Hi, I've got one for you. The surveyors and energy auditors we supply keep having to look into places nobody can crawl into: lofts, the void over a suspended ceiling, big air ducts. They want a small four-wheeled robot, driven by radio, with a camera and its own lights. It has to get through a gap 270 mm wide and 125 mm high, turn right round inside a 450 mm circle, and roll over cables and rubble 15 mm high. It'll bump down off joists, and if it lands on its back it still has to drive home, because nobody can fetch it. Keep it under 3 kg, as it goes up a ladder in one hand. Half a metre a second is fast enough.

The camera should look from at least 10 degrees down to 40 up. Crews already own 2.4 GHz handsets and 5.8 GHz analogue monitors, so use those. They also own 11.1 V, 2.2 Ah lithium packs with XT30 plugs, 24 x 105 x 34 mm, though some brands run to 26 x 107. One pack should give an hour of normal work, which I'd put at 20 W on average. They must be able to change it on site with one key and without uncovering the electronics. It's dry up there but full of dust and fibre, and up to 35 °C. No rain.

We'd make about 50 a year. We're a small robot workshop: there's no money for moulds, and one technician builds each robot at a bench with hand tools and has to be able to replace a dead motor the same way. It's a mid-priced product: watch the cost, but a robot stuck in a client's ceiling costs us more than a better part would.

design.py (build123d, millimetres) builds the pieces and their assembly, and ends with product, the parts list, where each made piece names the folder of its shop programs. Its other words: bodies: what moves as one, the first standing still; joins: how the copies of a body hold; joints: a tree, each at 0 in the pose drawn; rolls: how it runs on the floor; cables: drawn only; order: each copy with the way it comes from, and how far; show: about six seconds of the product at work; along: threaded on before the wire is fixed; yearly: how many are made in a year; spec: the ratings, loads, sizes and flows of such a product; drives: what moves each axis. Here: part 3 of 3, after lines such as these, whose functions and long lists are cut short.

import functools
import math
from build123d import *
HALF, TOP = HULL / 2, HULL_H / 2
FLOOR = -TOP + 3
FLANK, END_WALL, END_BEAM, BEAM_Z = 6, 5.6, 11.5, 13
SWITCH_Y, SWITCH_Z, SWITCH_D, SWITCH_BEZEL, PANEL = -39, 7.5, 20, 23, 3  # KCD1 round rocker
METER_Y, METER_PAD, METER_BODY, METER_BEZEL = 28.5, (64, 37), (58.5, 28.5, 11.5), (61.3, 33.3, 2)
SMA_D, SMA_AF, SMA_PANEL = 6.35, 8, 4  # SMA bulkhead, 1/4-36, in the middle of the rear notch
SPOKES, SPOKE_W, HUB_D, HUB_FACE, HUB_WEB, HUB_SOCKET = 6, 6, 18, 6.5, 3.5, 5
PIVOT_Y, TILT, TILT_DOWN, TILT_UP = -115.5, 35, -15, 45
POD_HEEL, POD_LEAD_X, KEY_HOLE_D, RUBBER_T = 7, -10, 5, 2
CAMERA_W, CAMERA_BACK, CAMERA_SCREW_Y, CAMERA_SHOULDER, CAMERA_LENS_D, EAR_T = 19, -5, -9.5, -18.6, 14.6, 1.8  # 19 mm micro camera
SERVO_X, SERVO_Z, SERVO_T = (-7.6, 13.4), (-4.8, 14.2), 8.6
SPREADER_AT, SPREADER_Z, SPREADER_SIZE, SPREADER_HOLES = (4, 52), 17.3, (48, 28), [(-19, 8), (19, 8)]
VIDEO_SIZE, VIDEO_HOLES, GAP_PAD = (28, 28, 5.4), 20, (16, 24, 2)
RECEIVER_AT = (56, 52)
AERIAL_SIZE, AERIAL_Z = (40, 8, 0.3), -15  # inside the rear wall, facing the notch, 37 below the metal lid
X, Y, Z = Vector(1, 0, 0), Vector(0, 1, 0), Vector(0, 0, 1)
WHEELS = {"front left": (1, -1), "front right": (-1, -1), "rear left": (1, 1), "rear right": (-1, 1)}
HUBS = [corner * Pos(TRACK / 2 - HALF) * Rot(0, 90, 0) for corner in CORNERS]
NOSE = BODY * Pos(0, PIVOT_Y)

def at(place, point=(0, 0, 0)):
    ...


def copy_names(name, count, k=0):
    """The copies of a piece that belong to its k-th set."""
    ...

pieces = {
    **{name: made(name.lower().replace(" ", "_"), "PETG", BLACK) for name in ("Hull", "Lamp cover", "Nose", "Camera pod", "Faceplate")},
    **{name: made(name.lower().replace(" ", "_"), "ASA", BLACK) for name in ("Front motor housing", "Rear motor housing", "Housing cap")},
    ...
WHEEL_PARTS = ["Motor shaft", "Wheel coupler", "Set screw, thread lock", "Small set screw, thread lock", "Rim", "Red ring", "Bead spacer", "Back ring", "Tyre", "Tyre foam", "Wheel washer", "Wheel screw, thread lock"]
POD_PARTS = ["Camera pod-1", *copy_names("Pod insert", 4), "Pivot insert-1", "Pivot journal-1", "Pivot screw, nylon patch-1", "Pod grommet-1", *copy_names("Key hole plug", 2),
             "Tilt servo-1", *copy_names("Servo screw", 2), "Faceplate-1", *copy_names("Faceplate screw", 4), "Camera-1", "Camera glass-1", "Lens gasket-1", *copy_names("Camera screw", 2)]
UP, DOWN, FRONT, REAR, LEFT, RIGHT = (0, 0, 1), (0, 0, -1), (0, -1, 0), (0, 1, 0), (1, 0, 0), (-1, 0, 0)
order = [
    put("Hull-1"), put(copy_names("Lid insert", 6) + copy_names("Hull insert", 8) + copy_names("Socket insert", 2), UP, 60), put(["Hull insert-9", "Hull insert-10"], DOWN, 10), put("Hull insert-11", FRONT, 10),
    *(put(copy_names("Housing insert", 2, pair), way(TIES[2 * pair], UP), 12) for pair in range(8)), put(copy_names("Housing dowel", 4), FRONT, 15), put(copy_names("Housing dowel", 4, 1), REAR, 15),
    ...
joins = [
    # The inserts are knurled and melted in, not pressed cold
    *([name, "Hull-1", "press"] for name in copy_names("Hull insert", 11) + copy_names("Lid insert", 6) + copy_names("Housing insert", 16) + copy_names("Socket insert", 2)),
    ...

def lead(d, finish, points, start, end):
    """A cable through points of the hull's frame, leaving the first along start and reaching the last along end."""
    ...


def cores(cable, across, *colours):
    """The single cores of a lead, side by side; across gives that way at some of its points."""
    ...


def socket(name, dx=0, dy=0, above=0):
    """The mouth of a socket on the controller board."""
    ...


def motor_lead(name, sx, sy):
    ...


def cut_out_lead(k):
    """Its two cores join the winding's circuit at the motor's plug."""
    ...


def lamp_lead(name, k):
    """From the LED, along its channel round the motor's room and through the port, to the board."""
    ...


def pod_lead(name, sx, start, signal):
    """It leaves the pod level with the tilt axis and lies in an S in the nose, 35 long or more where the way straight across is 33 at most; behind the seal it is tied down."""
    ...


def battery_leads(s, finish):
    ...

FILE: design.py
# Rails
#   11.1 V: battery (protected, 15 A) - XT30 lead - 10 A fuse - main switch, which is the stop and cuts everything - reverse-polarity FET; 9 A at most
#   5 V: step-down converter on the board, 2 A; a second one, short-circuit-proof like the first, feeds the servo alone
#   video, 11.1 V 0.3 A through a 0.5 A resettable fuse and a damped filter (100 uH, 220 uF); from it, a short-circuit-proof linear regulator gives the camera 5 V of its own
#   meter, 11.1 V 1 mA through a 0.1 A resettable fuse
# Loads, each with its driver and cable
#   four wheel motors, 0.8 A rated and 1.4 A peak each: one DRV8251A bridge each, whose current the controller reads; it drops a blocked wheel within a second,
#     and from current, speed and its own temperature reckons each motor's, easing the current from 80 C on;
#     six-core lead, two for the winding, in series with the 85 C cut-out on the can, and four for the Hall encoder (5 V, controller inputs)
#   two lamps, 5 V 0.3 A each through a resistor: dimmed by one FET; a pair each
#   tilt servo, 5 V 0.7 A: controller pulse output; three cores through the nose
#   camera, 5 V 0.12 A: three cores through the nose; its video goes over the board to the transmitter
#   video transmitter, 11.1 V 0.15 A: three cores; coaxial pigtail to the antenna socket
#   receiver, 5 V 0.06 A: controller serial port; four cores; coaxial pigtail to the aerial. Battery meter: a pair
# Plugs: JST XH and VH carry the battery's voltage, PH 5 V, ZH the camera's; only leads of the same kind share a size
# The leads are drawn into the board's sockets without their plugs
VIDEO_FACE = SPREADER_Z - VIDEO_SIZE[2]

cables = [
    *(motor_lead(name, sx, sy) for name, (sx, sy) in WHEELS.items()),
    *(core for k in range(4) for core in cut_out_lead(k)), *lamp_lead("left lamp", 0), *lamp_lead("right lamp", 1),
    *pod_lead("camera", -1, ((POD_LEAD_X + 1.2, CAMERA_BACK, 0), (-0.4, 1, 0)), "yellow"), *pod_lead("servo", 1, ((SERVO_X[0], -2, 0), (-0.8, 1, 0)), "orange"),
    *battery_leads(1, "red rubber"), *battery_leads(-1, "black rubber"),
    *(lead(2.2, "red rubber", [socket("switch", -s * 2), socket("switch", -s * 2, above=14), socket("switch", 10, s * 3, 26), (35, SWITCH_Y + s * 4, 11), (HALF - 23, SWITCH_Y + s * 4, SWITCH_Z)], UP, LEFT) for s in (-1, 1)),
    *(lead(1.2, finish, [socket("meter", 0, -s), socket("meter", 0, -s, 10), socket("meter", -1, 8, 19 + s), (57, 12, 3 + s), (HALF - METER_BODY[2], 20, 2 + 2 * s)], UP, LEFT) for s, finish in ((1, "red rubber"), (-1, "black rubber"))),
    *cores(lead(3.2, "black rubber", [socket("receiver"), socket("receiver", above=9), socket("receiver", -2, 9, 16), (RECEIVER_AT[0], 32, -6), (RECEIVER_AT[0], RECEIVER_AT[1] - 6, FLOOR + 4)], UP, (0, 0.3, -1)),
           {0: Y, 2: X}, "black", "red", "white", "yellow"),
    lead(2, "yellow rubber", [socket("video"), socket("video", above=9), socket("video", -2, 7, 15), (SPREADER_AT[0] + 12, SPREADER_AT[1] - 7, 3), (SPREADER_AT[0] + 11, SPREADER_AT[1] - 2, VIDEO_FACE)], UP, UP),
    lead(1.4, "#b08050 rubber", [(SPREADER_AT[0], SPREADER_AT[1] - 11, VIDEO_FACE - 2), (SPREADER_AT[0] - 1, SPREADER_AT[1] - 6, 1), (0, SPREADER_AT[1] + 5, -1), (0, HALF - SMA_PANEL - 7, 0)], DOWN, REAR),
    lead(1.4, "#b08050 rubber", [(RECEIVER_AT[0], RECEIVER_AT[1] + 6, FLOOR + 6), (RECEIVER_AT[0] - 8, RECEIVER_AT[1] + 6, -9), (18, 58, -12), (0, HALF - END_WALL - 2, AERIAL_Z)], UP, REAR),
]

product = {
    "name": "Four-wheeled camera inspection robot",
    "yearly": 50,
    "pieces": pieces,
    "bodies": {"frame": ["Hull-1"], "camera pod": POD_PARTS,
               **{f"{name} wheel": [f"{part}-{k + 1}" for part in WHEEL_PARTS] + copy_names("Bead screw", SPOKES, k) for k, name in enumerate(WHEELS)}},
    "joins": joins,
    "joints": [*({"name": f"{name} wheel", "type": "hinge", "on": "frame", "moves": f"{name} wheel", "at": at(hub), "axis": [1, 0, 0]} for name, hub in zip(WHEELS, HUBS)),
               {"name": "camera tilt", "type": "hinge", "on": "frame", "moves": "camera pod", "at": at(NOSE), "axis": [-1, 0, 0], "range": [TILT_DOWN - TILT, TILT_UP - TILT]}],
    # Speeds are those that the controller commands. A wheel motor has 3.75 ohm, gives 0.64 N m an amp and takes 0.12 A idle; its closed housing has 12 to 15 K/W, and a lamp adds 4 K.
    # Crawling at the rated torque it loses 3.5 W and settles at 71 to 82 C in a room of 25; at the tyres' grip, 0.33 N m, it loses 2.2 W and settles under 72 C in a loft of 35.
    # The tilt's figures are the servo's; its saver lets go between the two.
    "drives": [*({"joint": f"{name} wheel", "by": [f"Gearmotor-{k + 1}", f"Motor shaft-{k + 1}"], "rated": 0.45, "peak": 0.8, "speed": 540} for k, name in enumerate(WHEELS)),
               {"joint": "camera tilt", "by": ["Servo output-1", "Tilt servo-1"], "rated": 0.06, "peak": 0.2, "speed": 60}],
    "rolls": {"along": [0, -1, 0], "wheels": [[f"{name} wheel", f"Tyre-{k + 1}"] for k, name in enumerate(WHEELS)]},
    "cables": cables,
    "order": order,
    "show": [{"light": True, "seconds": 0.5}, {"move": {"camera tilt": -TILT}, "seconds": 0.8}, {"move": {"roll": 350}, "seconds": 1.8},
             {"move": {"camera tilt": TILT_DOWN - TILT}, "seconds": 0.5}, {"move": {"camera tilt": TILT_UP - TILT}, "seconds": 1.2}, {"move": {"roll": 0, "camera tilt": 0}, "seconds": 1.6}],
    "spec": {"size": [242, 312, 110], "grams": 2200, "volts": 11.1, "watts": 20, "run_hours": 1},
}
